**Background**
Householders and small contractors clean drives, paving, cars and house walls where no mains socket is in reach. They need a cold-water pressure washer with a petrol engine, on wheels, that one person can move and start. It is used outdoors in wet and dirt, about 50 hours a year, and kept in a shed.

**Goals**
- At least 150 bar at the nozzle and 7 L/min.
- At most 3.0 kW taken from the engine in steady spraying.
- Sprays from a pencil jet to a wide fan, something quicker for mossy paving, and detergent drawn from a can.
- The user may let go of the trigger for minutes with the engine running. Hose pressure must stay under 210 bar, the rating of hoses in the shops.
- At most 45 N to hold the trigger, and a lock against accidental spraying.
- At most 150 N to raise either end.
- Stored with all its accessories within 1,200 mm long, 750 mm wide and 900 mm high; dry mass under 45 kg.
- Five years of use.

**Constraints**
- The engine is chosen: 160 cm³, 3.5 kW, 11.5 kg, governed at 3,400 rpm and adjustable to 3,600. Its horizontal shaft is 19.05 x 61.5 mm with a 4.76 mm key. Its face has four M8 holes on a 92 mm circle. Its feet have four 9 mm holes, 162 x 111 mm apart, 95 mm below the shaft.
- Water comes from a garden hose, 3/4-11.5 NH, at 1.4 bar or more and up to 38 °C.
- Hose and wand joints are M22 x 1.5 with a 14 mm spigot; nozzles have 1/4 inch quick-connect plugs.
- 20,000 a year, at a factory cost under 180 euros with the engine.
- The maker is a metalworking and moulding works. It has only two welding stations, so welds must be few and short. Final assembly is by hand.

## Design

**What 3 kW buys at the nozzle**

If the pump turns about 80 % of the shaft's power into water power, 3.0 kW leaves 2.4 kW. I size the tips for 8.0 L/min, which the pump should deliver. A 1.07 mm hole has 0.90 mm²; with a discharge coefficient of 0.84 it needs 156 bar at that flow. Hose, gun and valves add about 20 bar, so the pump works near 176 bar: 176 x 8.0 / 600 = 2.35 kW. There is almost no slack between the pressure goal and the power goal.

**Three short strokes straight off the shaft**

A crank pump at half speed needs a reduction gear. For the same stroke its pistons grow from 12 to 17 mm, and the force on each at 176 bar from 2.0 to 4.0 kN. That costs mass and money, so I drive the pump directly.

A steel hub, keyed on the shaft, ends in an 11 degree slant. A thrust bearing on the slant carries a wobble plate, which pushes three 12 mm pistons on a 20 mm radius. The stroke is 2 x 20 x tan 11° = 7.8 mm, which gives 2.64 cm³ a turn and 9.0 L/min swept at 3,400 rpm. I estimate 89 % filling, so 8.0 L/min.

The pistons' domes touch the plate at most 24.3 mm from its centre, inside the bearing's ball circle of 27.5 mm, so they cannot tip it. A second 51109 bearing takes the thrust into the pump bell. Springs keep the pistons on the plate.

**Oil on one side, water on the other**

Each piston's side load, 1.99 kN x tan 11° = 0.39 kN, goes into a guide 32 mm long that lies wholly in oil. Beyond it sit an oil seal, a brass lantern bush and a water seal. Leaked water leaves through the bush's cross holes and drains under the pump, so it does not press on the oil seal.

The bell and piston housing see only oil and supply water, so they are die-cast aluminium. The head and manifold see about 200 bar and are forged 6061-T6, to be anodised, a finish that the model doesn't list yet. An unloader set to 200 bar in the hose puts the venturi's loss on top, so their strength must be worked out above the 200 bar that the model loads them with. Brass would suit the water too, but weighs three times as much for the same block. The cost goal rules it out.

Seven like check valves have stainless seats and acetal poppets. Their springs open at about 0.4 bar, well under the 1.4 bar supply.

**When the trigger is let go**

A plain relief valve would hold the pump at full pressure and load the engine. Instead, the seventh check valve traps the hose's pressure, which acts on a stepped stem. The stem pushes a 10 mm ball off a 4 mm seat, and the water circulates at low pressure.

The 11/8 mm step less the 4 mm throat leaves 32.2 mm². The spring gives 560 N, so 174 bar balances it. With ring drag and the venturi's loss I estimate 188 bar in the hose. The spring's washer rests on a shoulder of the stem, so the nuts can only lower the setting. Shim rings under the spring raise it: each 0.1 mm adds 8.5 N, or 2.6 bar. The normal spring has 0.3 mm of them, and a weak one gets up to 0.4 mm more. A bought thermal valve spills the circulating water at 60 °C.

**Sprays and detergent**

Four stainless tips stand in the panel. The jet is drilled. The two pressure fans are a blind dome opened by a ground vee. A hundredth of a millimetre in the hole or the vee is worth several bar, so each jet and each fan is tested by flow, to 150 to 160 bar at 8.0 L/min.

The detergent tip opens 9.8 mm² and needs only 1.3 bar. That lets a venturi with a 1.8 mm throat draw from the can; a small ball shuts the suction line with the other tips. For moss I add a bought rotary nozzle on a second, short wand.

**A gun that fingers can hold open**

The trigger pushes a 4 mm pin, which lifts a ball. At 165 bar the pin pushes back with 207 N, and the ball's spring adds a little. The pin lies 8 mm from the pivot and the fingers about 64 mm, so they hold about 27 N. A 6 mm pin would need 58 N. A latch behind the trigger folds out against the grip and blocks it.

**A folded deck between two bent tubes**

A welded tube frame would fill the two welding stations. The base is one 2 mm steel sheet, folded into deck, side walls, front lip and rear wall; only two 100 mm corner angles are welded in. The handle (32 x 1.5 mm tube) and bumper (38 x 1.5 mm) bolt inside the walls. Welded sleeves take the bolts' clamp, which would otherwise crush the tube.

The 260 mm wheels stand near the front and rubber feet at the rear, so the cart wheels like a barrow. I estimate the mass centre 182 mm behind the axle. The handle's bar is 689 mm behind it, so lifting takes 383 N x 182 / 689 = 101 N.

**Where a 1.1 m lance goes**

Gun and wand together are 1.1 m long. Upright they exceed 900 mm, and across the cart 750 mm. They lie lengthwise on two hooks at the left, one on the handle and one through the bumper. Sloping at 16 degrees, with a wand 35 mm longer, the tip would stand 56 mm ahead of the bumper, where it can be knocked or hit a leg as the cart is pushed. Slid back, the gun would jut further past the handle. So the wand is kept short and the front hook low, 345 mm above the floor. The lance slopes at 22 degrees, and its tip ends 5 mm behind the front of the bumper's bar. The short wand clips to the handle's right leg. Hose and goggles hang behind the panel.

**Made 20,000 times**

- Sheet is blanked, pierced and folded: one thickness in each piece and holes clear of bends.
- Tubes are bent over a mandrel at a 64 mm radius for both sizes, with holes in the straights. They are powder coated after welding.
- Castings need draft, and stock on every seat. Forgings need draft of 3 to 4 degrees and straight drillings that can be plugged.
- Hub, plate and pistons are turned, hardened and ground. Fittings are turned from bar.
- Gun shells, trigger, latch and collars are moulded, with draft and even walls.
- Engine, wheels, bearings, seals, hose, couplers, rotary nozzle, mounts, shims and fasteners are bought.

**Order of assembly**

1. Screw the feet to the base, then fit bumper, axle, wheels, wand hook and rubber mounts.
2. Build the pump from the bell outwards: bearing and seal, hub and plate, pistons in their housing, head, manifold. Run it on a test stand and shim the unloader's spring.
3. Slide the pump on the engine's shaft, screw it fast, and lower both on the mounts.
4. Fit the detergent hose, then the welded handle with its panel.
5. Add clips, grommets, tips, short wand, hose and goggles. Build the gun and lay it on its hooks.

**Check against the brief**

- 150 bar: not yet shown with the jet and the fans; the calculated margin is only 4 % and rests on a guess. A 1.1 mm jet needs 150 bar at 8.3 L/min and would give only 139 at the pump's 8.0. The 1.07 mm jet gives 150 x (1.1 / 1.07)⁴ x (8.0 / 8.3)² = 156 bar, but a hole drilled 0.01 mm too wide gives 156 x (1.07 / 1.08)⁴ = 150. Jets and fans are therefore tested to 150 to 160, at the price of more rejects. The 8.0 rests on a guessed filling, and 2 % less flow brings the jet back to 150 and the lowest fans below it, so the pump's flow must be measured before the tips are released. Missed with the bought rotary nozzle: size 030 gets about 139 bar. One of size 028 would get 139 x (30 / 28)² = 160, and a supplier has to be found for it.
- 7 L/min: met by calculation, 8.0.
- 3.0 kW: not yet shown. At 3,400 rpm the tips take at most (160 + 20) x 8.0 / 600 / 0.8 = 3.0 kW. That leaves nothing for a pump that falls short of the guessed 80 %, so the shaft's power is to be measured. At 3,550 rpm it would be 3.0 x (3,550 / 3,400)³ = 3.4 kW, so the governor stays at 3,400, as delivered.
- Sprays, moss and detergent: all provided; spray angles and suction are to be tested.
- Hose under 210 bar: about 188, by estimate; to be tested. With the same shim in every pump, the spring's tolerance would spread it over 175 to 200. A weak spring could then open while a fan tip at the top of its band is spraying, and the nuts cannot raise it. The shims are therefore chosen on each pump's test, to bring every unloader to 185 to 200 bar.
- Minutes with the gun shut: to be tested, with supply water at 38 °C.
- Trigger: met by calculation, 27 N of the 45 before friction, and 27 x 200 / 165 = 33 N to open it against 200 bar in the hose; the latch is the lock.
- Raising an end: about 100 N at the handle and 130 to 140 N at the bumper, from an estimated mass centre; to be tested with fuel and oil in, which these sums leave out and which eat into the last 10 N at the bumper.
- Size: met, about 1,040 x 645 x 800 mm within 1,200 x 750 x 900. The stored wand lies beside the bumper, not behind it. A post or a leg that passes the bumper's side, or a wall lower than its bar, can still meet the tip first. This stays open: the bumper needs a guard ahead of the tip, which isn't in the model yet.
- Mass: met, 39 kg dry against 45.
- Five years: to be tested over 250 hours in wet and dirt. Oil bath, hardened pistons and ground plate serve it.
- Interfaces: met as drawn, with the 19.05 mm shaft and 4.76 mm key, four M8 on 92 mm, feet 162 x 111 mm, 3/4-11.5 NH inlet, M22 x 1.5 joints with a 14 mm spigot and 1/4 inch plugs.
- Few welds: to be tested on the two stations. The folded base and bolted tubes save welding, but 14 pieces a cart are still welded on, nine of them sleeves.
- Cost: not costed; that must be done against the 180 euros before release. Direct drive, aluminium pump bodies and the one-sheet base serve it; flow-testing every jet and fan tip and shimming the unloaders work against it.

The push nuts on the axle, the hub's core plug and the hand nut's plastic grip hold only by their press fits. Those are to be tested.

The model that follows still has the 030 rotary nozzle, which holds up its release.

design.py (build123d, millimetres) builds the pieces and their assembly, and ends with product, the parts list, where each made piece names the folder of its shop programs. Its other words: bodies: what moves as one, the first standing still; joins: how the copies of a body hold; joints: a tree, each at 0 in the pose drawn; stops: copies that meet at the end of a range; followers: pushed along until they touch; springs: their two ends; cables: drawn only; order: each copy with the way it comes from, and how far; show: about six seconds of the product at work; limbs: a latch, tab or flap that bends as part of its piece; yearly: how many are made in a year; spec: the ratings, loads, sizes and flows of such a product. Part 1 of 3:

FILE: design.py
"""Petrol-engined pressure washer, 176 bar at 8.0 L/min: cart, wobble-plate pump, gun and wands."""
from collections import namedtuple
from functools import cache
from math import cos, radians, sin, sqrt, tan

from build123d import *


UP, DOWN = (Align.CENTER, Align.CENTER, Align.MIN), (Align.CENTER, Align.CENTER, Align.MAX)
TO_X, TO_Y, FLIP = Rot(0, 90, 0), Rot(-90, 0, 0), Rot(180, 0, 0)
SIDES = (-1, 1)
FACES = {"+X": (1, 0, 0), "-X": (-1, 0, 0), "+Y": (0, 1, 0), "-Y": (0, -1, 0), "+Z": (0, 0, 1), "-Z": (0, 0, -1)}
# A round piece along z. outside: (d, z); bores: (d, from, to); grooves: (middle, width, root); threads: (male, d, pitch, from, to); cross and leads: (d, z)
Round = namedtuple("Round", "outside bores grooves threads cross hexagon leads", defaults=((), (), (), (), 0, ()))
# Like holes in one face. kind: "drill" ends in a point, "flat" and "bore" in a floor; "lead" is the lead-in of a bore that begins at that depth; a number is the pitch of a thread
Holes = namedtuple("Holes", "name face mouths d depth kind")
LEAD, LEAD_ANGLE = 0.45, 30  # a side, at every bore that a seal enters

# ---- Cart: y runs from the deck's front edge to the rear
SHEET, SHEET_R = 2, 2.5
DECK_Z, DECK_W, DECK_L = 238, 423, 531
WALL_Z, WALL_FRONT, WALL_REAR, WALL_STEP, CORNER_R = 44, -13, 537, 12, 20
LIP_W, LIP_Y, LIP_Z = 324, -12, 200
BACK_Y, BACK_W, BACK_Z, FLANGE_Y = 540, 416, 190, 474  # rear wall and foot flange
FOOT_D, FOOT_H, FOOT_SEAT, FOOT_X, FOOT_Y, FOOT_HOLE = 64, 20, 5, 178, 506, 6.6  # on one floor with the tyres, so that the deck is level
WHEEL_D, WHEEL_X, AXLE_D, AXLE_Y, HUB_OUT = 260, 260, 16, 88, 22
AXLE_Z, AXLE_L, AXLE_HOLE = WHEEL_D / 2, 2 * (WHEEL_X + HUB_OUT + 9), AXLE_D + 0.4
INSIDE_X, BOLT_HOLE, BOLT_SQUARE, SLEEVE_HOLE, SLEEVE_L = DECK_W / 2 - SHEET, 9, 8.5, 15, 38
SLEEVE = Round([(14, 0), (SLEEVE_HOLE - 0.2, 0.4), (SLEEVE_HOLE - 0.2, SLEEVE_L - 0.4), (14, SLEEVE_L)], [(BOLT_HOLE, 0, SLEEVE_L), (11.5, 0, 3.5)])  # takes a bolt's clamp off the tube
ANGLE_W, ANGLE_T, ANGLE_Z, ANGLE_L = 20, 3, 50, 100  # ties the rear wall to a side wall
TUBE_WALL, TUBE_R = 1.5, 64
HANDLE_D, HANDLE_Y, KNEE_Z, ELBOW_Z, HANDLE_RISE, HANDLE_REACH, LEG_L = 32, 611, 292, 685, 30, 192, 210
HANDLE_X = INSIDE_X - HANDLE_D / 2
HANDLE_BOLTS = [(HANDLE_Y - run, KNEE_Z - run) for run in (114, 184)]  # the legs slope at 45 degrees
HANDLE_SIDE = [(HANDLE_Y - LEG_L, KNEE_Z - LEG_L), (HANDLE_Y, KNEE_Z), (HANDLE_Y, ELBOW_Z),
               (HANDLE_Y + HANDLE_REACH * cos(radians(HANDLE_RISE)), ELBOW_Z + HANDLE_REACH * sin(radians(HANDLE_RISE)))]
HANDLE_PATH = [(-HANDLE_X, *p) for p in HANDLE_SIDE] + [(HANDLE_X, *p) for p in HANDLE_SIDE[::-1]]
BUMPER_D, BUMPER_Z, BUMPER_Y, BUMPER_TOP, BUMPER_LEAN, BUMPER_END = 38, 213, -125, 572, 10, 115
BUMPER_X = INSIDE_X - BUMPER_D / 2
BUMPER_BOLTS = [(y, BUMPER_Z) for y in (25, 90)]
BUMPER_SIDE = [(BUMPER_END, BUMPER_Z), (BUMPER_Y, BUMPER_Z), (BUMPER_Y - (BUMPER_TOP - BUMPER_Z) * tan(radians(BUMPER_LEAN)), BUMPER_TOP)]
BUMPER_PATH = [(-BUMPER_X, *p) for p in BUMPER_SIDE] + [(BUMPER_X, *p) for p in BUMPER_SIDE[::-1]]
PANEL_T, PANEL_W, PANEL_Z, PANEL_OUT, PANEL_TOP = 1.5, 361.2, 505, 11, 86
PANEL_R = TUBE_R + PANEL_OUT - PANEL_T
SLOPE = Pos(0, HANDLE_Y, ELBOW_Z) * Rot(HANDLE_RISE, 0, 0) * Pos(0, 0, PANEL_OUT)  # the panel's sloping face
PANEL_Y, PANEL_END = HANDLE_Y - PANEL_OUT + PANEL_T / 2, (SLOPE * Pos(0, PANEL_TOP, -PANEL_T / 2)).position
PANEL_SIDE = [(PANEL_Y, PANEL_Z), (PANEL_Y, PANEL_END.Z - (PANEL_END.Y - PANEL_Y) * tan(radians(HANDLE_RISE))), (PANEL_END.Y, PANEL_END.Z)]
TIP_PITCH, TIP_Y, GROMMET_HOLE, GROMMET_H = 66, 50, 19, 8
TIP_X = [TIP_PITCH * (k - 1.5) for k in range(4)]
ROD_D, ROD_R, HOOK_X, HOOK_H, GUN_HOOK_Z = 8, 12, -272, 76, 638
HOSE_D, COIL_R, COIL_X, COIL_Y, COIL_Z, COIL_PITCH, COIL_TURNS = 10, 162, -166, 630, 412, 10.2, 3.5  # an even coil
HOSE_HOOK_Y, HOSE_HOOK_Z, HOSE_HOOK_END = HANDLE_Y - PANEL_OUT + PANEL_T + ROD_D / 2, COIL_Z + COIL_R - (HOSE_D + ROD_D) / 2, 716
GUN_HOOK_PATH = [(-HANDLE_X - HANDLE_D / 2, 0, 0), (HOOK_X, 0, 0), (HOOK_X, 0, HOOK_H)]
WAND_HOOK_PATH, WAND_HOOK_THREAD = [(-INSIDE_X + SLEEVE_L + 10, 0, 0), *GUN_HOOK_PATH[1:]], 58  # with a collar nut on its thread
HOSE_HOOK_PATH = [(0, HOSE_HOOK_Y, 60), (0, HOSE_HOOK_Y, 0), (0, HOSE_HOOK_END, 0), (0, HOSE_HOOK_END, 60)]
STRAP_TOP = 124  # of the goggles, above their middle
CLIP_Z, CLIP_T, CLIP_R, CLIP_H, CLIP_HOLE, CLIP_PILOT, CLIP_REACH, CLIP_FREE = (410, 640), 0.6, 2.5, 20, 3.8, 2.7, 19, 4  # each arm is bent 4 degrees further than it sits
CLIP_ARM = [(0.3, 10), (11, 19), (27, 18), (28, 2.6), (19, 6.55), (12.5, 3.7)]
CLIP_PATH = [(x, -y) for x, y in CLIP_ARM[::-1]] + CLIP_ARM

# ---- Engine: origin on its shaft, in the plane of the deck's front edge
MOUNT_H, SHAFT_H, ENGINE_X, ENGINE_FACE, ENGINE_FOOT = 20, 95, 61, 281, 18.5
ENGINE = Pos(ENGINE_X, 0, DECK_Z + MOUNT_H + SHAFT_H)
ENGINE_HOLES = [(x, y) for x in (-98, 64) for y in (144, 255)]
SHAFT_D, SHAFT_L, KEY_W, KEY_L = 19.05, 61.5, 4.76, 45  # SAE J609: 3/4 x 2-7/16 inch shaft, 3/16 inch key
FLANGE_SCREWS = [(46 * cos(radians(a)), 46 * sin(radians(a))) for a in range(45, 360, 90)]  # SAE J609: 92 mm circle, on an engine with M8 threads
STARTER, ROPE = Pos(-104, -14, 0) * Rot(0, -48, 0), 1000  # the rope leaves along z
FILLER = Pos(-209, 43, 113) * Rot(13, 0, 0)

# ---- Pump: z along the shaft from the engine's face, y up, x toward the hose connections; hub, bearings and springs run in oil
PUMP = ENGINE * Plane((0, ENGINE_FACE, 0), x_dir=(-1, 0, 0), z_dir=(0, 1, 0)).location
RATED_BAR, PEAK_BAR = 176, 200  # the peak is in the pump as the unloader opens
PISTON_D, PISTON_L, PISTON_CIRCLE, DOME_R, SLANT = 12, 75, 20, 20, 11  # stroke 7.8, 2.64 cm3 a turn
PISTONS = [(PISTON_CIRCLE * cos(radians(a)), PISTON_CIRCLE * sin(radians(a))) for a in (90, 210, 330)]
PLATE_Z, PLATE_T, THRUST_Z = 78, 5, 34  # between two thrust bearings 51109, whose balls run outside the pistons' contact
THRUST_BORE = 45  # bore of the shaft washer
THRUST_OD = 65  # outside diameter of the housing washer
THRUST_H = 14  # height
THRUST_HB = 47  # bore of the housing washer, clear of the shaft
THRUST_R = 0.6  # smallest corner radius of the washers
THRUST_BALL = 7.938  # ball diameter
THRUST_N = 19  # balls
THRUST_SEAT = THRUST_OD + 0.02
WOBBLE = Pos(0, 0, PLATE_Z) * Rot(SLANT, 0, 0)  # the wobble plate's working face
TAILS = [PLATE_Z + DOME_R / cos(radians(SLANT)) - DOME_R + y * tan(radians(SLANT)) for _, y in PISTONS]
STROKE = 2 * PISTON_CIRCLE * tan(radians(SLANT))
CLIP_AT, RETAINER_T, RETAINER_D, RETAINER_BORE, SPRING_SEAT = 7.1, 1.5, 24, 12.2, 109.5
GUIDE_Z, GUIDE_D, POCKET_D, ISLAND_D = 92, 17, 25, 60  # each piston's guide reaches into its spring and is 32 long, all in oil
BUSH_D, BUSH_SEAT, BUSH_L, CUP_D, CUP_ROOM, DRAIN_W, DRAIN_X = 24, 4, 10, 20, 5.7, 4, 35  # what the water seals pass drains to the open air
BELL_L, BELL_R, NECK_R, FIN_R, FLANGE_R, FLANGE_T, PAD_Y, PORT_Z, STOCK = 102, 42.2, 37.5, 64, 56, 7, 48, 54, 0.5
LUG_Z, LUG_FIN = 82, 19  # each lug leans on a fin, at this angle
BEARING_BORE, BEARING_OD, BEARING_W, SEAL_DEPTH = 30, 47, 9, 19  # ball bearing 6906
SEAL_BORE, JOURNAL = BEARING_OD - 0.02, BEARING_BORE - 0.01  # N7 for the ring whose load goes round, g6 for the other
HEAD_Z, HEAD_REAR, BLOCK_W, BLOCK_LOW, BLOCK_TOP, BLOCK_R = 134, 166, 112, -60, 78, 7  # housing and head share one outline
RIB_Y, RIB_W, RIB_H = (-24, 46, 64), 6, 3  # along both sides of housing and head
BELL_SCREWS = [(x, y) for x in (-43, 43) for y in (-20, 20)]
HEAD_SCREWS = [(x, y) for x in (-34, 34) for y in (-30, 34)]
VALVE_X, BYPASS_X, INLET_Y, INLET_Z, INLET_X, THERMAL_X, THERMAL_Y = (-22, 0, 22), 46, -44, 115, 72, 34, -68
GALLERY_Y, GALLERY_Z, OUTLET_Z, MANIFOLD_END, BARREL_R = 105, 158, 127, 86, 13
MANIFOLD_SCREWS = [(x, GALLERY_Z + s * 15) for x in (-20, 24) for s in SIDES]
SEAT_D, SEAT_L, CHAMBER_D, CHAMBER_L, PORT_D, LIFT, DISC_T = 16, 12, 12, 12, 6, 2.5, 3  # all check valves
CHECK_X, BYPASS_SEAT_X, FEED_X, PILOT_X, INJECTOR_X, INJECTOR_Y, PLUG_Z, GALLERY_END, SCREW_Y = 7, 30, -4, 57.5, 42, 135, 180, -36, 109
BYPASS_BALL, BYPASS_THROAT, BALL_ROOM = 10, 4, 16.7
BYPASS_BALL_Z = -sqrt(BYPASS_BALL**2 - BYPASS_THROAT**2) / 2
GUIDE_X, VENTURI_X, STEM_X, STEM_TRAVEL, STEM_STEP = BYPASS_SEAT_X + SEAT_L, CHECK_X + SEAT_L, BYPASS_SEAT_X + 0.7, 2, 18
# The manifold's bores widen before each cross hole, so that no ring touches one on its way in: diameter, and the x where it begins
STEPS, GLAND_THREAD, GLAND_DEPTH = [(SEAT_D + 2, 66.5), (SEAT_D + 1, 54), (SEAT_D, 39.5)], (20, 1), 17.5
RING_GROOVE, RING_GROOVE_R, RING_SQUEEZED = 2.5, 39.3, 1.5
FIT, END_PLAY, RISERS_MEET, INJECTOR_DEPTH = SEAT_D - 0.06, 0.1, 6, 18  # the risers are drilled from both ends and overlap


def sealing(name, face, mouths, d, depth, start=0):
    """A seal's bore with its lead-in."""
    return Holes(name, face, mouths, d, depth, "bore"), Holes(name, face, mouths, d, start, "lead")


# Seats, passages and threads inside the pump
BELL_HOLES = [
    Holes("bearing and seal", "-Z", [(0, 0, 0)], SEAL_BORE, 0, "lead"),
    Holes("flange screws", "-Z", [(*p, 0) for p in FLANGE_SCREWS], BOLT_HOLE, FLANGE_T + 1, "drill"),
    Holes("housing screws", "+Z", [(*p, BELL_L) for p in BELL_SCREWS], 6, 22, 1),
    *[row for face, s in (("+Y", 1), ("-Y", -1)) for row in (
        Holes("oil port", face, [(0, s * PAD_Y, PORT_Z)], 16, 16, 1.5), Holes("spot face", face, [(0, s * (PAD_Y + 2), PORT_Z)], 26, 2, "flat"))]]
HOUSING_HOLES = [
    Holes("sprue", "-Z", [(0, 0, GUIDE_Z)], 12, BELL_L - GUIDE_Z, "flat"),
    Holes("screws", "-Z", [(*p, BELL_L) for p in BELL_SCREWS], 6.6, 6, "drill"),
    Holes("bush seats", "+Z", [(*p, HEAD_Z) for p in PISTONS], BUSH_D, BUSH_SEAT, "bore"),
    *sealing("oil seals", "+Z", [(*p, HEAD_Z) for p in PISTONS], CUP_D, BUSH_SEAT + CUP_ROOM, BUSH_SEAT),
    Holes("piston guides", "+Z", [(*p, HEAD_Z) for p in PISTONS], PISTON_D, HEAD_Z - GUIDE_Z + 1, "bore"),
    *sealing("valve seats", "+Z", [(x, INLET_Y, HEAD_Z) for x in VALVE_X], SEAT_D, SEAT_L / 2 + END_PLAY),
    Holes("ports", "+Z", [(x, INLET_Y, HEAD_Z) for x in (*VALVE_X, BYPASS_X)], PORT_D, 16, "drill"),
    Holes("head screws", "+Z", [(*p, HEAD_Z) for p in HEAD_SCREWS], 8, 20, 1.25),
    Holes("inlet", "+X", [(INLET_X, INLET_Y, INLET_Z)], 18, 13, 1.5),
    Holes("thermal valve", "-Y", [(THERMAL_X, THERMAL_Y, INLET_Z)], 14, 15, 1.5)]
HEAD_HOLES = [
    Holes("bush seats", "-Z", [(*p, HEAD_Z) for p in PISTONS], BUSH_D, BUSH_L - BUSH_SEAT, "bore"),
    *sealing("water seals", "-Z", [(*p, HEAD_Z) for p in PISTONS], CUP_D, BUSH_L - BUSH_SEAT + CUP_ROOM, BUSH_L - BUSH_SEAT),
    Holes("cylinders", "-Z", [(*p, HEAD_Z) for p in PISTONS], 14, 27, "flat"),
    *sealing("inlet seats", "-Z", [(x, INLET_Y, HEAD_Z) for x in VALVE_X], SEAT_D, SEAT_L / 2),
    Holes("inlet chambers", "-Z", [(x, INLET_Y, HEAD_Z) for x in VALVE_X], CHAMBER_D, SEAT_L / 2 + CHAMBER_L, "flat"),
    Holes("ports", "-Z", [(x, INLET_Y, HEAD_Z) for x in (*VALVE_X, BYPASS_X)], PORT_D, GALLERY_Z - HEAD_Z, "drill"),
    Holes("bypass ring", "-Z", [(BYPASS_X, INLET_Y, HEAD_Z)], 11, 1.15, "flat"),
    Holes("screws", "-Z", [(*p, HEAD_Z) for p in HEAD_SCREWS], BOLT_HOLE, 33, "drill"),
    *sealing("outlet seats", "+Y", [(x, BLOCK_TOP, GALLERY_Z) for x in VALVE_X], SEAT_D, SEAT_L / 2 + END_PLAY),
    Holes("bypass ring", "+Y", [(BYPASS_X, BLOCK_TOP, GALLERY_Z)], 11, 1.15, "flat"),
    Holes("manifold screws", "+Y", [(x, BLOCK_TOP, z) for x, z in MANIFOLD_SCREWS], 6, 16, 1),
    Holes("risers", "+Y", [(x, BLOCK_TOP, GALLERY_Z) for x in (*VALVE_X, BYPASS_X)], 8, BLOCK_TOP - RISERS_MEET + 3, "drill"),
    Holes("risers", "-Y", [(x, BLOCK_LOW, GALLERY_Z) for x in (*VALVE_X, BYPASS_X)], 7, RISERS_MEET - BLOCK_LOW, "drill"),
    Holes("plugs", "-Y", [(x, BLOCK_LOW, GALLERY_Z) for x in (*VALVE_X, BYPASS_X)], 8, 10, 1)]
BORES = [(MANIFOLD_END, GALLERY_Y, z) for z in (GALLERY_Z, OUTLET_Z)]
MANIFOLD_HOLES = [
    *sealing("valve seats", "-Y", [(x, BLOCK_TOP, GALLERY_Z) for x in VALVE_X], SEAT_D, SEAT_L / 2),
    Holes("valve chambers", "-Y", [(x, BLOCK_TOP, GALLERY_Z) for x in VALVE_X], CHAMBER_D, SEAT_L / 2 + CHAMBER_L, "flat"),
    Holes("ports", "-Y", [(x, BLOCK_TOP, GALLERY_Z) for x in (*VALVE_X, BYPASS_X)], PORT_D, GALLERY_Y - BLOCK_TOP - 1, "drill"),
    Holes("screws", "-Y", [(x, BLOCK_TOP, z) for x, z in MANIFOLD_SCREWS], 6.6, 34, "drill"),
    *[Holes("steps", "+X", BORES, d, MANIFOLD_END - end, "bore") for (d, _), (_, end) in zip(STEPS, STEPS[1:])],
    Holes("unloader", "+X", BORES[:1], SEAT_D, MANIFOLD_END - BYPASS_SEAT_X + END_PLAY, "bore"),
    Holes("outlet", "+X", BORES[1:], SEAT_D, MANIFOLD_END - CHECK_X + END_PLAY, "bore"),
    Holes("ball chamber", "+X", BORES[:1], CHAMBER_D, MANIFOLD_END - BYPASS_SEAT_X + BALL_ROOM, "flat"),
    Holes("outlet feed", "+X", BORES[1:], CHAMBER_D, MANIFOLD_END - FEED_X + 4, "flat"),
    Holes("threads", "+X", BORES, GLAND_THREAD[0], GLAND_DEPTH, GLAND_THREAD[1]),
    *[Holes("steps", "+X", BORES, d, MANIFOLD_END - start, "lead") for d, start in STEPS],
    Holes("gallery", "-X", [(GALLERY_END, GALLERY_Y, GALLERY_Z)], 7, 52, "drill"),
    Holes("plug", "-X", [(GALLERY_END, GALLERY_Y, GALLERY_Z)], 8, 9.5, 1),
    Holes("feed and pilot", "+Z", [(x, GALLERY_Y, PLUG_Z) for x in (FEED_X, PILOT_X)], 5.5, 49, "drill"),
    Holes("plugs", "+Z", [(x, GALLERY_Y, PLUG_Z) for x in (FEED_X, PILOT_X)], 8, 9.5, 1),
    Holes("screw seats", "+Y", [(x, SCREW_Y + 10, z) for x, z in MANIFOLD_SCREWS], 10.5, 10, "flat"),
    Holes("injector chamber", "+Y", [(INJECTOR_X, INJECTOR_Y, OUTLET_Z)], 9, INJECTOR_DEPTH, "flat"),
    Holes("suction port", "+Y", [(INJECTOR_X, INJECTOR_Y, OUTLET_Z)], 3, INJECTOR_DEPTH + 6, "drill"),
    Holes("injector", "+Y", [(INJECTOR_X, INJECTOR_Y, OUTLET_Z)], 10, 12, 1)]

# Turned pieces of the pump
CORE_PLUG_Z = SHAFT_L + 1
HUB = Round([(28, 1), (JOURNAL, 3), (JOURNAL, 42), (THRUST_BORE, 42), (THRUST_BORE, THRUST_Z + THRUST_H), (64, THRUST_Z + THRUST_H), (64, 75)], [(SHAFT_D + 0.03, 1, 75), (25, CORE_PLUG_Z, 75)])
HUB_FACE, HUB_NOSE, KEYWAY = -PLATE_T - THRUST_H, [(THRUST_BORE, 5), (42, 11.5)], ((SHAFT_D + KEY_W) / 2 + 0.1, KEY_W + 0.02)
PLATE = Round([(46, -PLATE_T - 2), (THRUST_HB - 0.02, -PLATE_T - 1.5), (THRUST_HB - 0.02, -PLATE_T), (62, -PLATE_T), (62, -0.5), (61, 0)], [(26, -PLATE_T - 2, 0)])
PISTON = Round([(0, 0), (PISTON_D - 0.03, DOME_R - sqrt(DOME_R**2 - (PISTON_D - 0.03)**2 / 4)), (PISTON_D - 0.03, PISTON_L - 2), (10.5, PISTON_L)], grooves=[(CLIP_AT - 0.575, 1.15, 9)])  # DIN 6799 groove
# A lantern: it backs the water seal, stands clear of the piston, and leads the weep out through its cross holes and groove
BUSH = Round([(BUSH_D - 0.6, 0), (BUSH_D - 0.04, 0.3), (BUSH_D - 0.04, BUSH_L - END_PLAY - 0.5), (BUSH_D - 1, BUSH_L - END_PLAY)], [(PISTON_D + 0.15, 0, BUSH_L - END_PLAY), (15, 0, 4)], [(2.5, 2.5, 21)], cross=[(2, 2.5)])
SEAT = Round([(15, 0), (FIT, 0.8), (FIT, SEAT_L - 0.8), (15, SEAT_L)], [(PORT_D, 0, SEAT_L)], [(3, 2, 13.7), (9, 2, 13.7)])
BYPASS_SEAT = Round([(15, 0), (FIT, 0.8), (FIT, 8), (15, 8.8), (15, SEAT_L)], [(BYPASS_THROAT, 0, SEAT_L), (PORT_D, 3, SEAT_L)], [(4, 2, 13.7)])
SEAT_SLOT = (3, 2.5)  # lets the water out under the stem's piston
# The stem's 11 / 8 step less the throat is 32.2 mm2. Its piston ends the stroke on the seat, whatever the setting;
# the spring's washer is drawn on the stem's shoulder, the highest setting, so that the nuts can only lower the pressure
SHIM_T = 0.3  # under the spring, chosen on each pump's test: 0.1 is worth 2.6 bar

UNLOADER_SPRING_X, UNLOADER_SPRING_L = MANIFOLD_END + 5 + SHIM_T, 28
STEM_STOP, STEM_REST, STEM_SHOULDER = GUIDE_X + STEM_TRAVEL - STEM_X, GUIDE_X + STEM_STEP - STEM_X, UNLOADER_SPRING_X + UNLOADER_SPRING_L - STEM_X
STEM = Round([(1.8, 0), (2.2, 0.2), (2.2, 5.5), (3.5, 6.5), (3.5, STEM_STOP), (10.96, STEM_STOP), (10.96, 25.8), (10, 25.8), (10, STEM_REST), (7.96, STEM_REST), (7.96, STEM_SHOULDER), (6, STEM_SHOULDER), (6, 99.3), (4.6, 100)],
             grooves=[(23, 2, 8.5), (37, 2, 5.5), (STEM_SHOULDER + 1, 2, 4.6)], threads=[(True, 6, 1, STEM_SHOULDER + 2, 100)])
STEM_SLOT = (1, 1.5)  # for a screwdriver that holds the stem while the pressure is set

GUIDE = Round([(14.6, 0), (15, 0.2), (15, 6.5), (FIT + 1, 8), (FIT + 1, 17.5), (FIT + 2, 18.3), (FIT + 2, 28), (20, 29), (20, 44), (26, 44), (26, 49), (12.5, 49), (12.5, 66.5), (11.5, 67)],
              [(11, 0, STEM_STEP), (8, STEM_STEP, 50), (8.5, 50, 67)], [(10, 2, 14.7), (15.5, 4, 14), (21, 2, 15.7), (42.5, 3, 18.4)], [(True, *GLAND_THREAD, 29, 41)], [(2, 16)], 22, [(11, 0), (8, STEM_STEP)])
VENTURI = Round([(15, 0), (FIT, 0.8), (FIT, 24.5), (FIT + 1, 25.3), (FIT + 1, 32.5), (16, 33)], [(CHAMBER_D, 0, CHAMBER_L), (PORT_D, 0, 18), (1.8, 0, 21), (2.5, 21, 33), (4.5, 30, 33)],
                [(16, 2, 13.7), (22.5, 4, 13), (30, 2, 14.7)], cross=[(1.5, 22)])
M22, M22_PITCH, SPIGOT_BORE, SPIGOT_DEPTH = 22, 1.5, 14, 11  # M22 x 1.5 hose and wand joint with a 14 mm spigot
OUTLET = Round([(16, 0), (FIT + 1, 0.8), (FIT + 1, 7.5), (FIT + 2, 8.3), (FIT + 2, 18), (20, 19), (20, 34), (26, 34), (26, 40), (M22, 40), (M22, 53), (M22 - 2, 54)], [(7, 0, 54), (SPIGOT_BORE, 54 - SPIGOT_DEPTH, 54)],
               [(5.5, 4, 14), (11, 2, 15.7), (32.5, 3, 18.4), (41.5, 3, 19.7)], [(True, *GLAND_THREAD, 19, 31), (True, M22, M22_PITCH, 43, 54)], [(2, 5.5)], 22, [(SPIGOT_BORE, 54)])
OUTLET_X = MANIFOLD_END - 34
BANJO_BOLT = Round([(8.6, -26), (10, -25.3), (10, 0), (17, 0), (17, 5), (14, 6)], [(6, -26, -16), (3, -26, -5)], [(-8.5, 13, 8.5)], [(True, 10, 1, -26, -15)], [(2.5, -8)], 14)
INJECTOR = PUMP * Pos(INJECTOR_X, INJECTOR_Y, OUTLET_Z) * TO_Y
DETERGENT_PATH = [(100, 410, 492), (140, 420, 450), (152, 436, 380), (128, 462, 315), (70, 482, 320), (5, 482, 400), (-2, 478, 462), (52, 481, 494), (120, 486, 478), (172, 488, 430)]
DETERGENT_HOSE = Spline((INJECTOR * Pos(-30, 0, 8)).position, *DETERGENT_PATH, tangents=((1, 0, 0), (0.55, 0, -0.85)), tangent_scalars=(1, 1))

# ---- Gun: origin on the barrel above its hook, x to the rear, y up, z across
GUN_X, GUN_TILT, SADDLE = -232, 22, 20
GUN = Pos(GUN_X, HANDLE_Y, GUN_HOOK_Z) * Plane(x_dir=(0, cos(radians(GUN_TILT)), sin(radians(GUN_TILT))), z_dir=(1, 0, 0), origin=(0, 0, 0)).location * Pos(0, SADDLE + ROD_D / 2, 0)
SHELL_WALL, SHELL_HALF, NOSE = 2.5, 16, -308
BARREL = [(NOSE, -21, 21, 20.5), (-255, -18, 18, 17.5), (-195, -15, 15, 14.5), (-130, -14, 14, 13.5), (-65, -15.5, 15.5, 14.5), (0, -SADDLE, 19, 18),
          (45, -24, 23, 21), (85, -26, 25, 22), (118, -22, 19, 18.5), (141, -12, 3, 7.5)]  # x, underside, top, half width
HUMP = [(-10, 1, 14, 4.5), (8, 0, 31, 10), (32, 0, 42, 13), (65, 0, 44, 14.5), (98, 0, 34, 12.5), (122, -2, 13, 6)]
BUTT = -150
GRIP = [(4.5, -4), (4.5, -34), (33, -110), (33, BUTT), (184, BUTT), (201, -96), (139, -116), (134, -50), (147, -20), (136, -2), (60, 4)]  # 96 for the palm
WINDOW = [(21, -40), (46, -108), (46, -134), (107.5, -134), (101, -40)]  # 25 or more before the whole blade
SHELL_SCREWS = [(-292, 12.5), (45, 22), (119, -4), (28, -26), (96, -142), (139, -139)]  # heads on the far side
PIVOT, TRIGGER_SWING, TRIGGER_BACK, PIN_Y, CAM_R, WEB = (62, -18), 12, 7.5, -26, 4, 2  # four fingers have a lever of 8 to 1
BLADE, BLADE_T = [(-6, 0), (-6, -9), (2, -19), (2, -24), (7, -37), (10, -108)], 2.7  # the fingers' face, from the pivot
LATCH_AT, LATCH_L, LATCH_T, LATCH_R, LATCH_POST, LATCH_SHOULDER, LATCH_FOLD = (19, -72), 23, 5, 6.7, 8, 5.3, 90
DETENT_L, DETENT_GAP, DETENT_DEPTH = 18, 1.2, 0.75  # the latch's spring finger: 7 N at the tip, set or folded
VALVE_FRONT, VALVE_SEAT, VALVE_REAR, VALVE_TOP, VALVE_LOW, VALVE_HALF, RISER_X, GUN_INLET_X = 80, 106, 132, 15, -52, 8, 99, 117
THRUST_RIB_X, BUTTRESS_Y, BUTTRESS_L = VALVE_REAR + 1, (PIN_Y - 6.5, PIN_Y + 6.5), 17  # the rib close behind the valve takes the trigger's push
GUN_VALVE_HOLES = [
    Holes("outlet tube", "-X", [(VALVE_FRONT, 0, 0)], 12, 14, 1),
    Holes("ball chamber", "+X", [(VALVE_REAR, PIN_Y, 0)], 9, VALVE_REAR - VALVE_SEAT, "flat"),
    Holes("plug", "+X", [(VALVE_REAR, PIN_Y, 0)], 10, 9.5, 1),
    *sealing("pin guide and seat", "-X", [(VALVE_FRONT, PIN_Y, 0)], 4, 29),
    Holes("riser", "+Y", [(RISER_X, VALVE_TOP, 0)], 4.5, VALVE_TOP - PIN_Y, "drill"),
    Holes("plug", "+Y", [(RISER_X, VALVE_TOP, 0)], 8, 9.5, 1),
    Holes("inlet tube", "-Y", [(GUN_INLET_X, VALVE_LOW, 0)], 10, 14, 1),
    Holes("inlet", "-Y", [(GUN_INLET_X, VALVE_LOW, 0)], 5, PIN_Y - VALVE_LOW - 2, "drill")]
GUN_PIN = Round([(3, 0), (3.96, 0.5), (3.96, 24), (2, 24), (2, 35.5)], grooves=[(17, 1.5, 2.5)])  # stands 0.4 off the seated ball
JOINT_X = -346  # where the wand meets the spigot's collar
SPIGOT = Round([(12.5, -10), (13.9, -9), (13.9, 0), (19.5, 0), (19.5, 4), (16, 4), (16, 23.5), (15, 24)], [(6, -10, 24), (11, 8, 24)], [(-5, 2, 11.7)], [(False, 12, 1, 10, 24)])
GUN_NUT = Round([(27, -12), (28, -11.5), (28, 8.7), (27, 9.2)], [(16.25, -12, 9.2), (M22 - M22_PITCH, -12, 4.2)], threads=[(False, M22, M22_PITCH, -12, 1.5)])  # knurled for its grip
NUT_GRIP_L, NUT_GRIP_D, NUT_FLUTES = 49, (40, 44), 8
THREAD_IN, FITTING_L, GUN_INLET_Y = 12, 32, BUTT - 16  # the inlet's hexagon lies in the butt, which takes the hose nut's torque
FITTINGS = {tube: Round([(M22 - 2, 0), (M22, 1), (M22, 14), (af * 1.16, 14), (af * 1.16, 24), (collar, 24), (collar, FITTING_L - 1.5), (collar - 3, FITTING_L)],
                        [(6, 0, FITTING_L), (SPIGOT_BORE, 0, SPIGOT_DEPTH), (tube - pitch, FITTING_L - THREAD_IN - 5, FITTING_L)], [(12.5, 3, 19.7)],
                        [(True, M22, M22_PITCH, 0, 11), (False, tube, pitch, FITTING_L - THREAD_IN - 2.5, FITTING_L)], hexagon=af, leads=[(SPIGOT_BORE, 0)])
            for tube, pitch, af, collar in ((14, 1.5, 27, 26), (12, 1, 22, 18), (10, 1, 22, 16))}
WAND_START, WAND_END, TURBO_LOW, TURBO_HIGH = JOINT_X - FITTING_L + THREAD_IN, -835, 282, 684  # stored, the wand ends behind the front of the bumper's bar
Pipe = namedtuple("Pipe", "d wall pitch length")
WAND_TUBE, TURBO_TUBE = Pipe(14, 2.5, 1.5, WAND_START - WAND_END), Pipe(12, 2, 1, TURBO_HIGH - TURBO_LOW - FITTING_L + THREAD_IN)
BARREL_TUBE, GRIP_TUBE = Pipe(12, 3, 1, VALVE_FRONT - JOINT_X - 24 + 2 * THREAD_IN), Pipe(10, 2, 1, VALVE_LOW - GUN_INLET_Y - FITTING_L + 2 * THREAD_IN)
PIPE_THREAD = THREAD_IN + 3
TURBO = Pos(INSIDE_X + CLIP_REACH, HANDLE_Y, 0)
BALL_X = VALVE_SEAT + sqrt(3.5**2 - 2**2)
WAND_RUN = ((GUN * Pos(0, -(WAND_TUBE.d + ROD_D) / 2, 0)).position, Vector(0, cos(radians(GUN_TILT)), sin(radians(GUN_TILT))))
WAND_HOOK = Axis(*WAND_RUN).intersect(Plane((0, BUMPER_Y, BUMPER_Z), z_dir=(0, cos(radians(BUMPER_LEAN)), sin(radians(BUMPER_LEAN)))))  # under the wand, in the bumper's leg

# Tips: 1/4 inch quick-connect plug, z = 0 under the collar; the collar's seat is knurled
TIP_TOP, COLLAR_D, COLLAR_H, SOAP_COLLAR_H, COLLAR_BORE = 8, 32, 9, 17, 12
TIP_BORE, TIP_FLOOR, TIP_CONE, ORIFICE = 6.5, 2.5, 3, 1.07  # 0.90 mm2 behind a 60 degree cone, Cd 0.84, 156 bar at 8.0 L/min; each is tested to the fans' bar
TIP = Round([(9, -21), (10, -20.5), (10, -18), (11.8, -17.5), (11.8, 0), (12.1, 0.5), (12.1, TIP_TOP - 0.3), (11.5, TIP_TOP)], [(TIP_BORE, -21, TIP_FLOOR)], [(-7.5, 3, 9.6)])
JET = TIP._replace(bores=[*TIP.bores, (ORIFICE, TIP_FLOOR, TIP_TOP)])
# A fan tip's bore ends blind in a dome, which a vee opens to a lens of the jet's area (detergent: 9.8 mm2): the dome's diameter and centre, the vee's angle and root
Fan = namedtuple("Fan", "dome centre vee root")
NARROW_FAN, WIDE_FAN, SOAP_FAN = Fan(1.5, 4.65, 90, 4.855), Fan(1.5, 4.65, 60, 4.635), Fan(5, 3, 60, 3)
FAN_TOLERANCE, FAN_FLOW, FAN_BAR = 0.01, 8.0, (150, 160)  # narrow and wide: root to dome, both taken from the plug's end; each is ground and tested to these bar at this L/min

# O-rings: bore and cord
O_RINGS = {"Housing ring": (76, 2), "Seat ring": (13.5, 1.5), "Inner gland ring": (14.5, 1.5), "Outer gland ring": (15.5, 1.5), "Bypass ring": (8, 1.5),
           "Stem piston ring": (8.5, 1.5), "Stem ring": (5.5, 1.5), "Pin ring": (2.5, 1), "Spigot ring": (11.5, 1.5)}

# Coil springs: wire, outside, active coils, free and fitted length
Coil = namedtuple("Coil", "wire outer coils free fitted")
PISTON_SPRINGS = [Coil(2.5, 23.5, 3.5, 31, SPRING_SEAT - tail - CLIP_AT - RETAINER_T) for tail in TAILS]  # one spring, listed under two names for its two fitted lengths
VALVE_SPRING = Coil(0.6, 9, 4, 11.3, CHAMBER_L - DISC_T)  # opens at 0.4 bar
UNLOADER_SPRING = Coil(3.5, 20, 4, 34.3, UNLOADER_SPRING_L)  # 560 N at the ball: with the rings' drag and the venturi's loss it unloads at 188 bar in the hose
INJECTOR_SPRING = Coil(0.35, 4.6, 9, 15.2, INJECTOR_DEPTH - 3.6)
GUN_SPRING = Coil(1, 7, 4.5, 14.2, 12.7)


# ---- Features that several pieces share
def revolved(points):
    """A solid of revolution about z from (diameter, z) corners."""
    with BuildPart() as solid:
        with BuildSketch(Plane.XZ):
            Polygon(*[(d / 2, z) for d, z in points], align=None)
        revolve(axis=Axis.Z)
    return solid.part


def tapered(d_start, d_end, start, end):
    return revolved([(0, start), (d_start, start), (d_end, end), (0, end)])


def lead_in(d, depth=0):
    """The cone at the mouth of a bore that runs toward -z."""
    return tapered(d + 2 * LEAD, d - 2 * LEAD, -depth, -depth - 2 * LEAD / tan(radians(LEAD_ANGLE)))


def turned(shape):
    low, high = shape.outside[0][1], shape.outside[-1][1]
    with BuildPart() as piece:
        add(revolved(dict.fromkeys([(0, low), *shape.outside, (0, high)])))
        if shape.hexagon:
            with BuildSketch(Plane.XY.offset(low)):
                RegularPolygon(shape.hexagon / 2 + 0.01, 6, major_radius=False)
            extrude(amount=high - low, mode=Mode.INTERSECT)
        for z, width, root in shape.grooves:
            add(revolved([(root, z - width / 2), (99, z - width / 2), (99, z + width / 2), (root, z + width / 2)]), mode=Mode.SUBTRACT)
        for d, start, end in [*shape.bores, *[(d, start, end) for male, d, _, start, end in shape.threads if not male]]:
            with Locations((0, 0, start)):
                Cylinder(d / 2, end - start, align=UP, mode=Mode.SUBTRACT)
        for d, z in shape.leads:
            with Locations(Pos(0, 0, z) * (FLIP if 2 * z < low + high else Pos())):
                add(lead_in(d), mode=Mode.SUBTRACT)
        for d, z in shape.cross:
            with Locations(Pos(0, 0, z) * TO_Y):
                Cylinder(d / 2, 40, mode=Mode.SUBTRACT)
    return piece.part


def drilled(blank, table):
    with BuildPart() as piece:
        add(blank)
        for row in table:
            if row.kind in ("flat", "bore", "lead"):
                hole = [(row.d, -row.depth), (0, -row.depth)]
            else:
                core, deep = (row.d, row.depth) if row.kind == "drill" else (row.d - row.kind, row.depth + 2 * row.kind)
                hole = [(row.d, -row.depth), (core, -row.depth), (core, -deep), (0, -deep - 0.3 * core)]
            tool = lead_in(row.d, row.depth) if row.kind == "lead" else revolved(dict.fromkeys([(0, 2), (row.d, 2), *hole]))
            with Locations(*[Plane(p, z_dir=FACES[row.face]) for p in row.mouths]):
                add(tool, mode=Mode.SUBTRACT)
    return piece.part


def outline(points, radius=0):
    with BuildSketch() as face:
        Polygon(*points, align=None)
        if radius:
            fillet(face.vertices(), radius)
    return face.sketch


def box_outline(x0, y0, x1, y1, radius=0):
    return outline([(x0, y0), (x1, y0), (x1, y1), (x0, y1)], radius)


def drafted(face, low, parting, high, angle):
    """A prism along z that narrows both ways from its parting."""
    with BuildPart() as prism:
        for end in sorted({low, high} - {parting}):
            pull = Plane((0, 0, parting), z_dir=(0, 0, end - parting))
            with BuildPart():
                extrude(face.face().moved(Pos(0, 0, parting)), abs(end - parting), dir=pull.z_dir)
                if angle:
                    draft(faces().filter_by(Axis.Z, reverse=True), pull, angle)
    return prism.part


def strip(middle, thickness, radius):
    """The edge view of a bent sheet, from the corners of its middle line."""
    with BuildSketch() as section:
        with BuildLine():
            FilletPolyline(*middle, radius=radius + thickness / 2)
        trace(line_width=thickness)
    return section.sketch


def swept(path, d, wall=0):
    with BuildPart() as tube:
        with BuildSketch(Plane(path @ 0, z_dir=path % 0)):
            Circle(d / 2)
            if wall:
                Circle(d / 2 - wall, mode=Mode.SUBTRACT)
        sweep(path=path)
    return tube.part


def bent(corners, radius, d, wall=0):
    with BuildLine() as path:
        FilletPolyline(*corners, radius=radius)
    return swept(path.wire(), d, wall)


def ring(bore, outside, height):
    return revolved([(bore, 0), (outside, 0), (outside, height), (bore, height)])


# ---- Cart
def make_base():
    side, top, half = (DECK_W - SHEET) / 2, DECK_Z - SHEET / 2, SHEET / 2
    rear = [(BACK_Y - half, FOOT_H + half), (FLANGE_Y, FOOT_H + half)]
    step = DECK_Z - WALL_STEP
    with BuildPart() as base:
        with BuildSketch(Plane.XZ.offset(-WALL_FRONT)):  # deck and side walls
            add(strip([(-side, WALL_Z), (-side, top), (side, top), (side, WALL_Z)], SHEET, SHEET_R))
        extrude(amount=WALL_REAR - WALL_FRONT, dir=(0, 1, 0))
        with BuildSketch(Plane.YZ) as wall:
            Polygon((WALL_FRONT, WALL_Z), (WALL_REAR, WALL_Z), (WALL_REAR, step), (DECK_L, step), (DECK_L, DECK_Z + 1), (0, DECK_Z + 1), (0, step), (WALL_FRONT, step), align=None)
            fillet(wall.vertices().sort_by_distance((WALL_FRONT, WALL_Z))[0], CORNER_R)
        extrude(amount=DECK_W, both=True, mode=Mode.INTERSECT)
        with BuildSketch(Plane.YZ):  # front lip and rear wall
            add(strip([(LIP_Y + half, LIP_Z), (LIP_Y + half, top), (BACK_Y - half, top), (BACK_Y - half, BACK_Z)], SHEET, SHEET_R))
        extrude(amount=LIP_W / 2, both=True)
        with BuildSketch(Plane.YZ):  # the rear wall widens below the handle and folds in for the feet
            add(strip([(BACK_Y - half, BACK_Z), *rear], SHEET, SHEET_R))
        extrude(amount=BACK_W / 2, both=True)
        fillet(base.edges().filter_by(Axis.Z).filter_by_position(Axis.Y, FLANGE_Y - 1, FLANGE_Y + 1), CORNER_R)
        with BuildSketch(Plane.YZ):
            with Locations(*HANDLE_BOLTS, *BUMPER_BOLTS):
                Rectangle(BOLT_SQUARE, BOLT_SQUARE)
            with Locations((AXLE_Y, AXLE_Z)):
                Circle(AXLE_HOLE / 2)
        extrude(amount=DECK_W, both=True, mode=Mode.SUBTRACT)
        with Locations(*[(ENGINE_X + x, y, DECK_Z) for x, y in ENGINE_HOLES]):
            Hole(BOLT_HOLE / 2, SHEET)
        with Locations(*[(s * FOOT_X, FOOT_Y, FOOT_H + SHEET) for s in SIDES]):
            Hole(FOOT_HOLE / 2, SHEET)
    return base.part


def make_corner_angle():
    with BuildPart() as angle:
        with BuildSketch():
            Polygon((0, 0), (ANGLE_W, 0), (ANGLE_W, ANGLE_T), (ANGLE_T, ANGLE_T), (ANGLE_T, ANGLE_W), (0, ANGLE_W), align=None)
        extrude(amount=ANGLE_L)
    return angle.part


def leg_holes(bolts, d):
    return [Holes("sleeves", face, [(s * INSIDE_X, *p) for p in bolts], SLEEVE_HOLE, d + 1, "drill") for face, s in (("-X", -1), ("+X", 1))]


HANDLE_HOLES = [*leg_holes(HANDLE_BOLTS, HANDLE_D), Holes("clip screws", "+X", [(INSIDE_X, HANDLE_Y, z) for z in CLIP_Z], CLIP_PILOT, 4, "drill")]
BUMPER_HOLES = [*leg_holes(BUMPER_BOLTS, BUMPER_D), Holes("hook", "-X", [(-INSIDE_X, WAND_HOOK.Y, WAND_HOOK.Z)], SLEEVE_HOLE, BUMPER_D + 1, "drill")]


def make_handle():
    return drilled(bent(HANDLE_PATH, TUBE_R, HANDLE_D, TUBE_WALL), HANDLE_HOLES)


def make_bumper():
    return drilled(bent(BUMPER_PATH, TUBE_R, BUMPER_D, TUBE_WALL), BUMPER_HOLES)


def make_panel():
    with BuildPart() as panel:
        with BuildSketch(Plane.YZ):
            add(strip(PANEL_SIDE, PANEL_T, PANEL_R))
        extrude(amount=PANEL_W / 2, both=True)
        with Locations(*[SLOPE * Pos(x, TIP_Y, 0) for x in TIP_X]):
            Hole(GROMMET_HOLE / 2, 2 * PANEL_T)
    return panel.part


def make_hook(path):
    return bent(path, ROD_R, ROD_D)


def make_axle():
    with BuildPart() as axle:
        Cylinder(AXLE_D / 2, AXLE_L)
        chamfer(axle.edges().filter_by(GeomType.CIRCLE), 1)
    return axle.part


def make_foot():
    """A rubber cup with a cored sole; the screw bears on a washer in its middle."""
    return revolved([(FOOT_HOLE, 0), (FOOT_D, 0), (FOOT_D - 2, -FOOT_H + 1), (FOOT_D - 4, -FOOT_H), (FOOT_D - 20, -FOOT_H), (FOOT_D - 23, -FOOT_SEAT - 2), (FOOT_D - 27, -FOOT_SEAT), (FOOT_HOLE, -FOOT_SEAT)])


def make_wand_clip():
    with BuildPart() as clip:
        with BuildSketch():
            add(strip(CLIP_PATH, CLIP_T, CLIP_R))
        extrude(amount=CLIP_H / 2, both=True)
        with Locations(TO_X):
            Cylinder(CLIP_HOLE / 2, 4, mode=Mode.SUBTRACT)
    return clip.part


# ---- Pump
def port_cores():
    return {face: Plane((0, 0, PORT_Z), z_dir=FACES[face]).location * tapered(13, 14.4, BELL_R - 4, FLANGE_R + 22) for face in ("+Y", "-Y")}

def bell_casting():
    """A finned drum on a neck, which leaves room for the flange's screws."""
    rear, lugs = BELL_L + STOCK, [Rot(0, 0, Vector(p).get_signed_angle(Vector(1, 0))) for p in BELL_SCREWS]
    with BuildPart() as bell:
        add(revolved([(0, -STOCK), (2 * FLANGE_R, -STOCK), (2 * FLANGE_R, FLANGE_T), (2 * NECK_R, FLANGE_T), (2 * NECK_R, PORT_Z - 10), (2 * BELL_R, PORT_Z), (2 * BELL_R - 1.6, rear), (0, rear)]))
        with Locations(*lugs):  # lugs for the housing
            add(drafted(box_outline(30, -5.8, 53.4, 5.8, 5.5), LUG_Z, LUG_Z, rear, 0.8))
        for angle, reach in ((7, FIN_R), (LUG_FIN, FIN_R), (62, 52)):
            with Locations(*[Rot(0, 0, s * angle + turn) for s in SIDES for turn in (0, 180)]):
                add(drafted(box_outline(34, -2, reach, 2), PORT_Z, PORT_Z, rear - 4, 0.8))
        with Locations(*[Plane((0, 0, PORT_Z), z_dir=FACES[face]) for face in port_cores()]):  # bosses for the breather and the oil plug
            add(tapered(26, 24, 30, PAD_Y + STOCK))
        with Locations(*BELL_SCREWS):
            add(tapered(3.8, 4.6, LUG_Z - 1, rear + 1), mode=Mode.SUBTRACT)
        add(revolved([(0, -1), (SEAL_BORE - 0.6, -1), (SEAL_BORE - 2, SEAL_DEPTH - STOCK), (41, SEAL_DEPTH - STOCK), (41.4, SEAL_DEPTH + 4), (47, SEAL_DEPTH + 5), (48, THRUST_Z + STOCK),
                      (THRUST_OD - 1.4, THRUST_Z + STOCK), (THRUST_OD - 1, THRUST_Z + 2), (67, THRUST_Z + 2), (68, PORT_Z - 7), (73, PORT_Z + 2), (74.6, rear + 1), (0, rear + 1)]), mode=Mode.SUBTRACT)  # oil chamber
        add(revolved([(54, -1), (68.6, -1), (66.6, THRUST_Z - 5), (65, THRUST_Z - 4), (57.6, THRUST_Z - 4), (56, THRUST_Z - 5)]), mode=Mode.SUBTRACT)  # cored round the bearing
        add(list(port_cores().values()), mode=Mode.SUBTRACT)
    return bell.part


def make_bell():
    with BuildPart() as bell:
        add(bell_casting())
        Box(200, 200, BELL_L, align=UP, mode=Mode.INTERSECT)
        Cylinder(SEAL_BORE / 2, SEAL_DEPTH, align=UP, mode=Mode.SUBTRACT)
        with Locations((0, 0, THRUST_Z)):
            Cylinder(THRUST_SEAT / 2, 3, align=UP, mode=Mode.SUBTRACT)
    return drilled(bell.part, BELL_HOLES)


def make_wobble_hub():
    with BuildPart() as hub:
        add(turned(HUB._replace(bores=())))
        split(bisect_by=Plane(WOBBLE * Pos(0, 0, HUB_FACE)), keep=Keep.BOTTOM)
        with Locations(WOBBLE * Pos(0, 0, HUB_FACE - 1)):  # the slanted bearing's seat
            for d, height in HUB_NOSE:
                Cylinder(d / 2, height + 1, align=UP)
        for d, start, end in HUB.bores:
            with Locations((0, 0, start)):
                Cylinder(d / 2, end - start, align=UP, mode=Mode.SUBTRACT)
        Box(*KEYWAY, 2 * PLATE_Z, align=(Align.MIN, Align.CENTER, Align.CENTER), mode=Mode.SUBTRACT)
    return hub.part


def make_piston():
    with BuildPart() as piston:
        add(turned(PISTON))
        with Locations((0, 0, DOME_R)):
            tail = Sphere(DOME_R, mode=Mode.PRIVATE)
        add(split(tail, Plane.XY.offset(PISTON.outside[1][1] - 0.02), keep=Keep.BOTTOM, mode=Mode.PRIVATE))
    return piston.part


def make_spring_retainer():
    return ring(RETAINER_BORE, RETAINER_D, RETAINER_T)


def gallery_cores():
    return {"+X": Pos(0, INLET_Y, INLET_Z) * TO_X * tapered(13, 15.8, VALVE_X[0] - 4, INLET_X + 22),
            "-Y": Pos(THERMAL_X, 0, INLET_Z) * TO_Y * tapered(12.4, 11.2, THERMAL_Y - 22, INLET_Y - 8.5)}


def side_ribs(low, parting, high, angle):
    return [drafted(box_outline(s * (BLOCK_W / 2 - 2.5), y - RIB_W / 2, s * (BLOCK_W / 2 + RIB_H), y + RIB_W / 2, 2), low, parting, high, angle) for s in SIDES for y in RIB_Y]


def housing_casting():
    """A tray, open toward the head, with the inlet gallery along its lower edge."""
    front, rear, floor, half, cup = BELL_L - STOCK, HEAD_Z + STOCK, BELL_L + 5, BLOCK_W / 2, HEAD_Z - BUSH_SEAT - CUP_ROOM + STOCK
    with BuildPart() as housing:
        add(drafted(box_outline(-half, INLET_Y - 2.5, half, BLOCK_TOP, BLOCK_R), front, INLET_Z, rear, 1.5))
        add(side_ribs(front, INLET_Z, rear, 1.5))
        add(drafted(box_outline(3.5 - half, INLET_Y + 2, half - 3.5, BLOCK_TOP - 3.5, 4), floor, rear + 1, rear + 1, 2), mode=Mode.SUBTRACT)
        with Locations(Pos(0, INLET_Y, INLET_Z) * TO_X):
            add(revolved([(0, -31), (12, -30), (21, -27), (21, half - 5), (25, half - 3), (25, INLET_X + STOCK), (0, INLET_X + STOCK)]))
        add(drafted(box_outline(-31.4, INLET_Y - 1, half - 2, INLET_Y + 10.9), floor - 1, floor - 1, INLET_Z, 2))
        with Locations(Pos(THERMAL_X, 0, INLET_Z) * TO_Y):
            add(tapered(20, 20, THERMAL_Y - STOCK, INLET_Y))
        for spots, d, start in ((PISTONS, BUSH_D + 4, floor - 1), (HEAD_SCREWS, 14, floor - 1), ([(x, INLET_Y) for x in VALVE_X], 19.8, INLET_Z), ([(BYPASS_X, INLET_Y)], 15, INLET_Z)):
            with Locations(*spots):
                add(tapered(d + 1, d, start, rear))
        for screw in map(Vector, HEAD_SCREWS):  # ribs from each screw to the bosses near it
            for run in [Vector(p) - screw for p in (*PISTONS, *[(x, INLET_Y) for x in VALVE_X[::2]]) if abs(Vector(p) - screw) < 37]:
                with Locations(Pos(screw) * Rot(0, 0, run.get_signed_angle(Vector(1, 0)))):
                    add(drafted(box_outline(0, -2.5, run.length - 6, 2.5), floor - 1, floor - 1, rear - 2, 1))
        add(list(gallery_cores().values()), mode=Mode.SUBTRACT)
        with Locations(*PISTONS):  # the springs' pockets, and the guides in them
            add(tapered(POCKET_D, POCKET_D - 0.8, front - 1, SPRING_SEAT), mode=Mode.SUBTRACT)
            add(tapered(GUIDE_D, GUIDE_D + 0.9, GUIDE_Z, SPRING_SEAT + 1))
            add([tapered(11.4, 10.4, GUIDE_Z - 1, SPRING_SEAT - 2), tapered(18.4, 19.4, cup, rear + 1), tapered(10.4, 11.4, SPRING_SEAT + 2, cup)], mode=Mode.SUBTRACT)
        with Locations(*[(x, y - BUSH_D / 2) for x, y in PISTONS], *[(s * DRAIN_X, INLET_Y) for s in SIDES]):  # drains under the lanterns and through the rim
            add(drafted(box_outline(-DRAIN_W / 2, -4, DRAIN_W / 2, 4), HEAD_Z - 3.5, rear + 1, rear + 1, 4), mode=Mode.SUBTRACT)
        with Locations(*HEAD_SCREWS):
            add([tapered(5, 6.4, HEAD_Z - 22, rear + 1), tapered(7, 6.2, front - 1, floor + 1)], mode=Mode.SUBTRACT)
        with Locations(*[(x, INLET_Y) for x in VALVE_X]):
            add(tapered(14.4, 15.2, HEAD_Z - 5.5, rear + 1), mode=Mode.SUBTRACT)
        with Locations(*[(x, INLET_Y) for x in (*VALVE_X, BYPASS_X)]):
            add(tapered(4.6, 5.4, INLET_Z + 9.5, rear + 1), mode=Mode.SUBTRACT)
    return housing.part


def make_piston_housing():
    with BuildPart() as housing:
        add(housing_casting())
        add(drafted(box_outline(-BLOCK_W, THERMAL_Y, INLET_X, 2 * BLOCK_TOP), 0, 0, HEAD_Z, 0), mode=Mode.INTERSECT)
        add(ring(ISLAND_D, 2 * BLOCK_W, BELL_L), mode=Mode.SUBTRACT)  # faced round the guides
        with Locations((0, 0, BELL_L)):
            add(ring(2 * RING_GROOVE_R - RING_GROOVE, 2 * RING_GROOVE_R + RING_GROOVE, RING_SQUEEZED), mode=Mode.SUBTRACT)
    return drilled(housing.part, HOUSING_HOLES)


def head_forging():
    front, half = HEAD_Z - 1, BLOCK_W / 2
    with BuildPart() as head:
        add(drafted(box_outline(-half, BLOCK_LOW - 2.5, half, BLOCK_TOP + 3.5, BLOCK_R), front, front + 6, HEAD_REAR, 3))
        add(side_ribs(front, front + 6, HEAD_REAR - 4, 3))
        add(drafted(box_outline(-31, BLOCK_TOP - 25, 35, BLOCK_TOP + 3.5, 5), front + 6, front + 6, PLUG_Z, 3))  # takes the manifold's screws
        fillet(head.faces().filter_by(Axis.Z).sort_by(Axis.Z)[-2].edges().filter_by(lambda e: e.center().Y > 45 and abs(e.center().X) < 40), 3)
        with Locations(*[(x, y, HEAD_REAR) for x, y in PISTONS]):
            Cone(12, 9, 3, align=UP)  # crowns over the cylinders
    return head.part


def make_pump_head():
    with BuildPart() as head:
        add(head_forging())
        add(drafted(box_outline(-BLOCK_W, BLOCK_LOW, BLOCK_W, BLOCK_TOP), HEAD_Z, HEAD_Z, 2 * HEAD_Z, 0), mode=Mode.INTERSECT)
    return drilled(head.part, HEAD_HOLES)
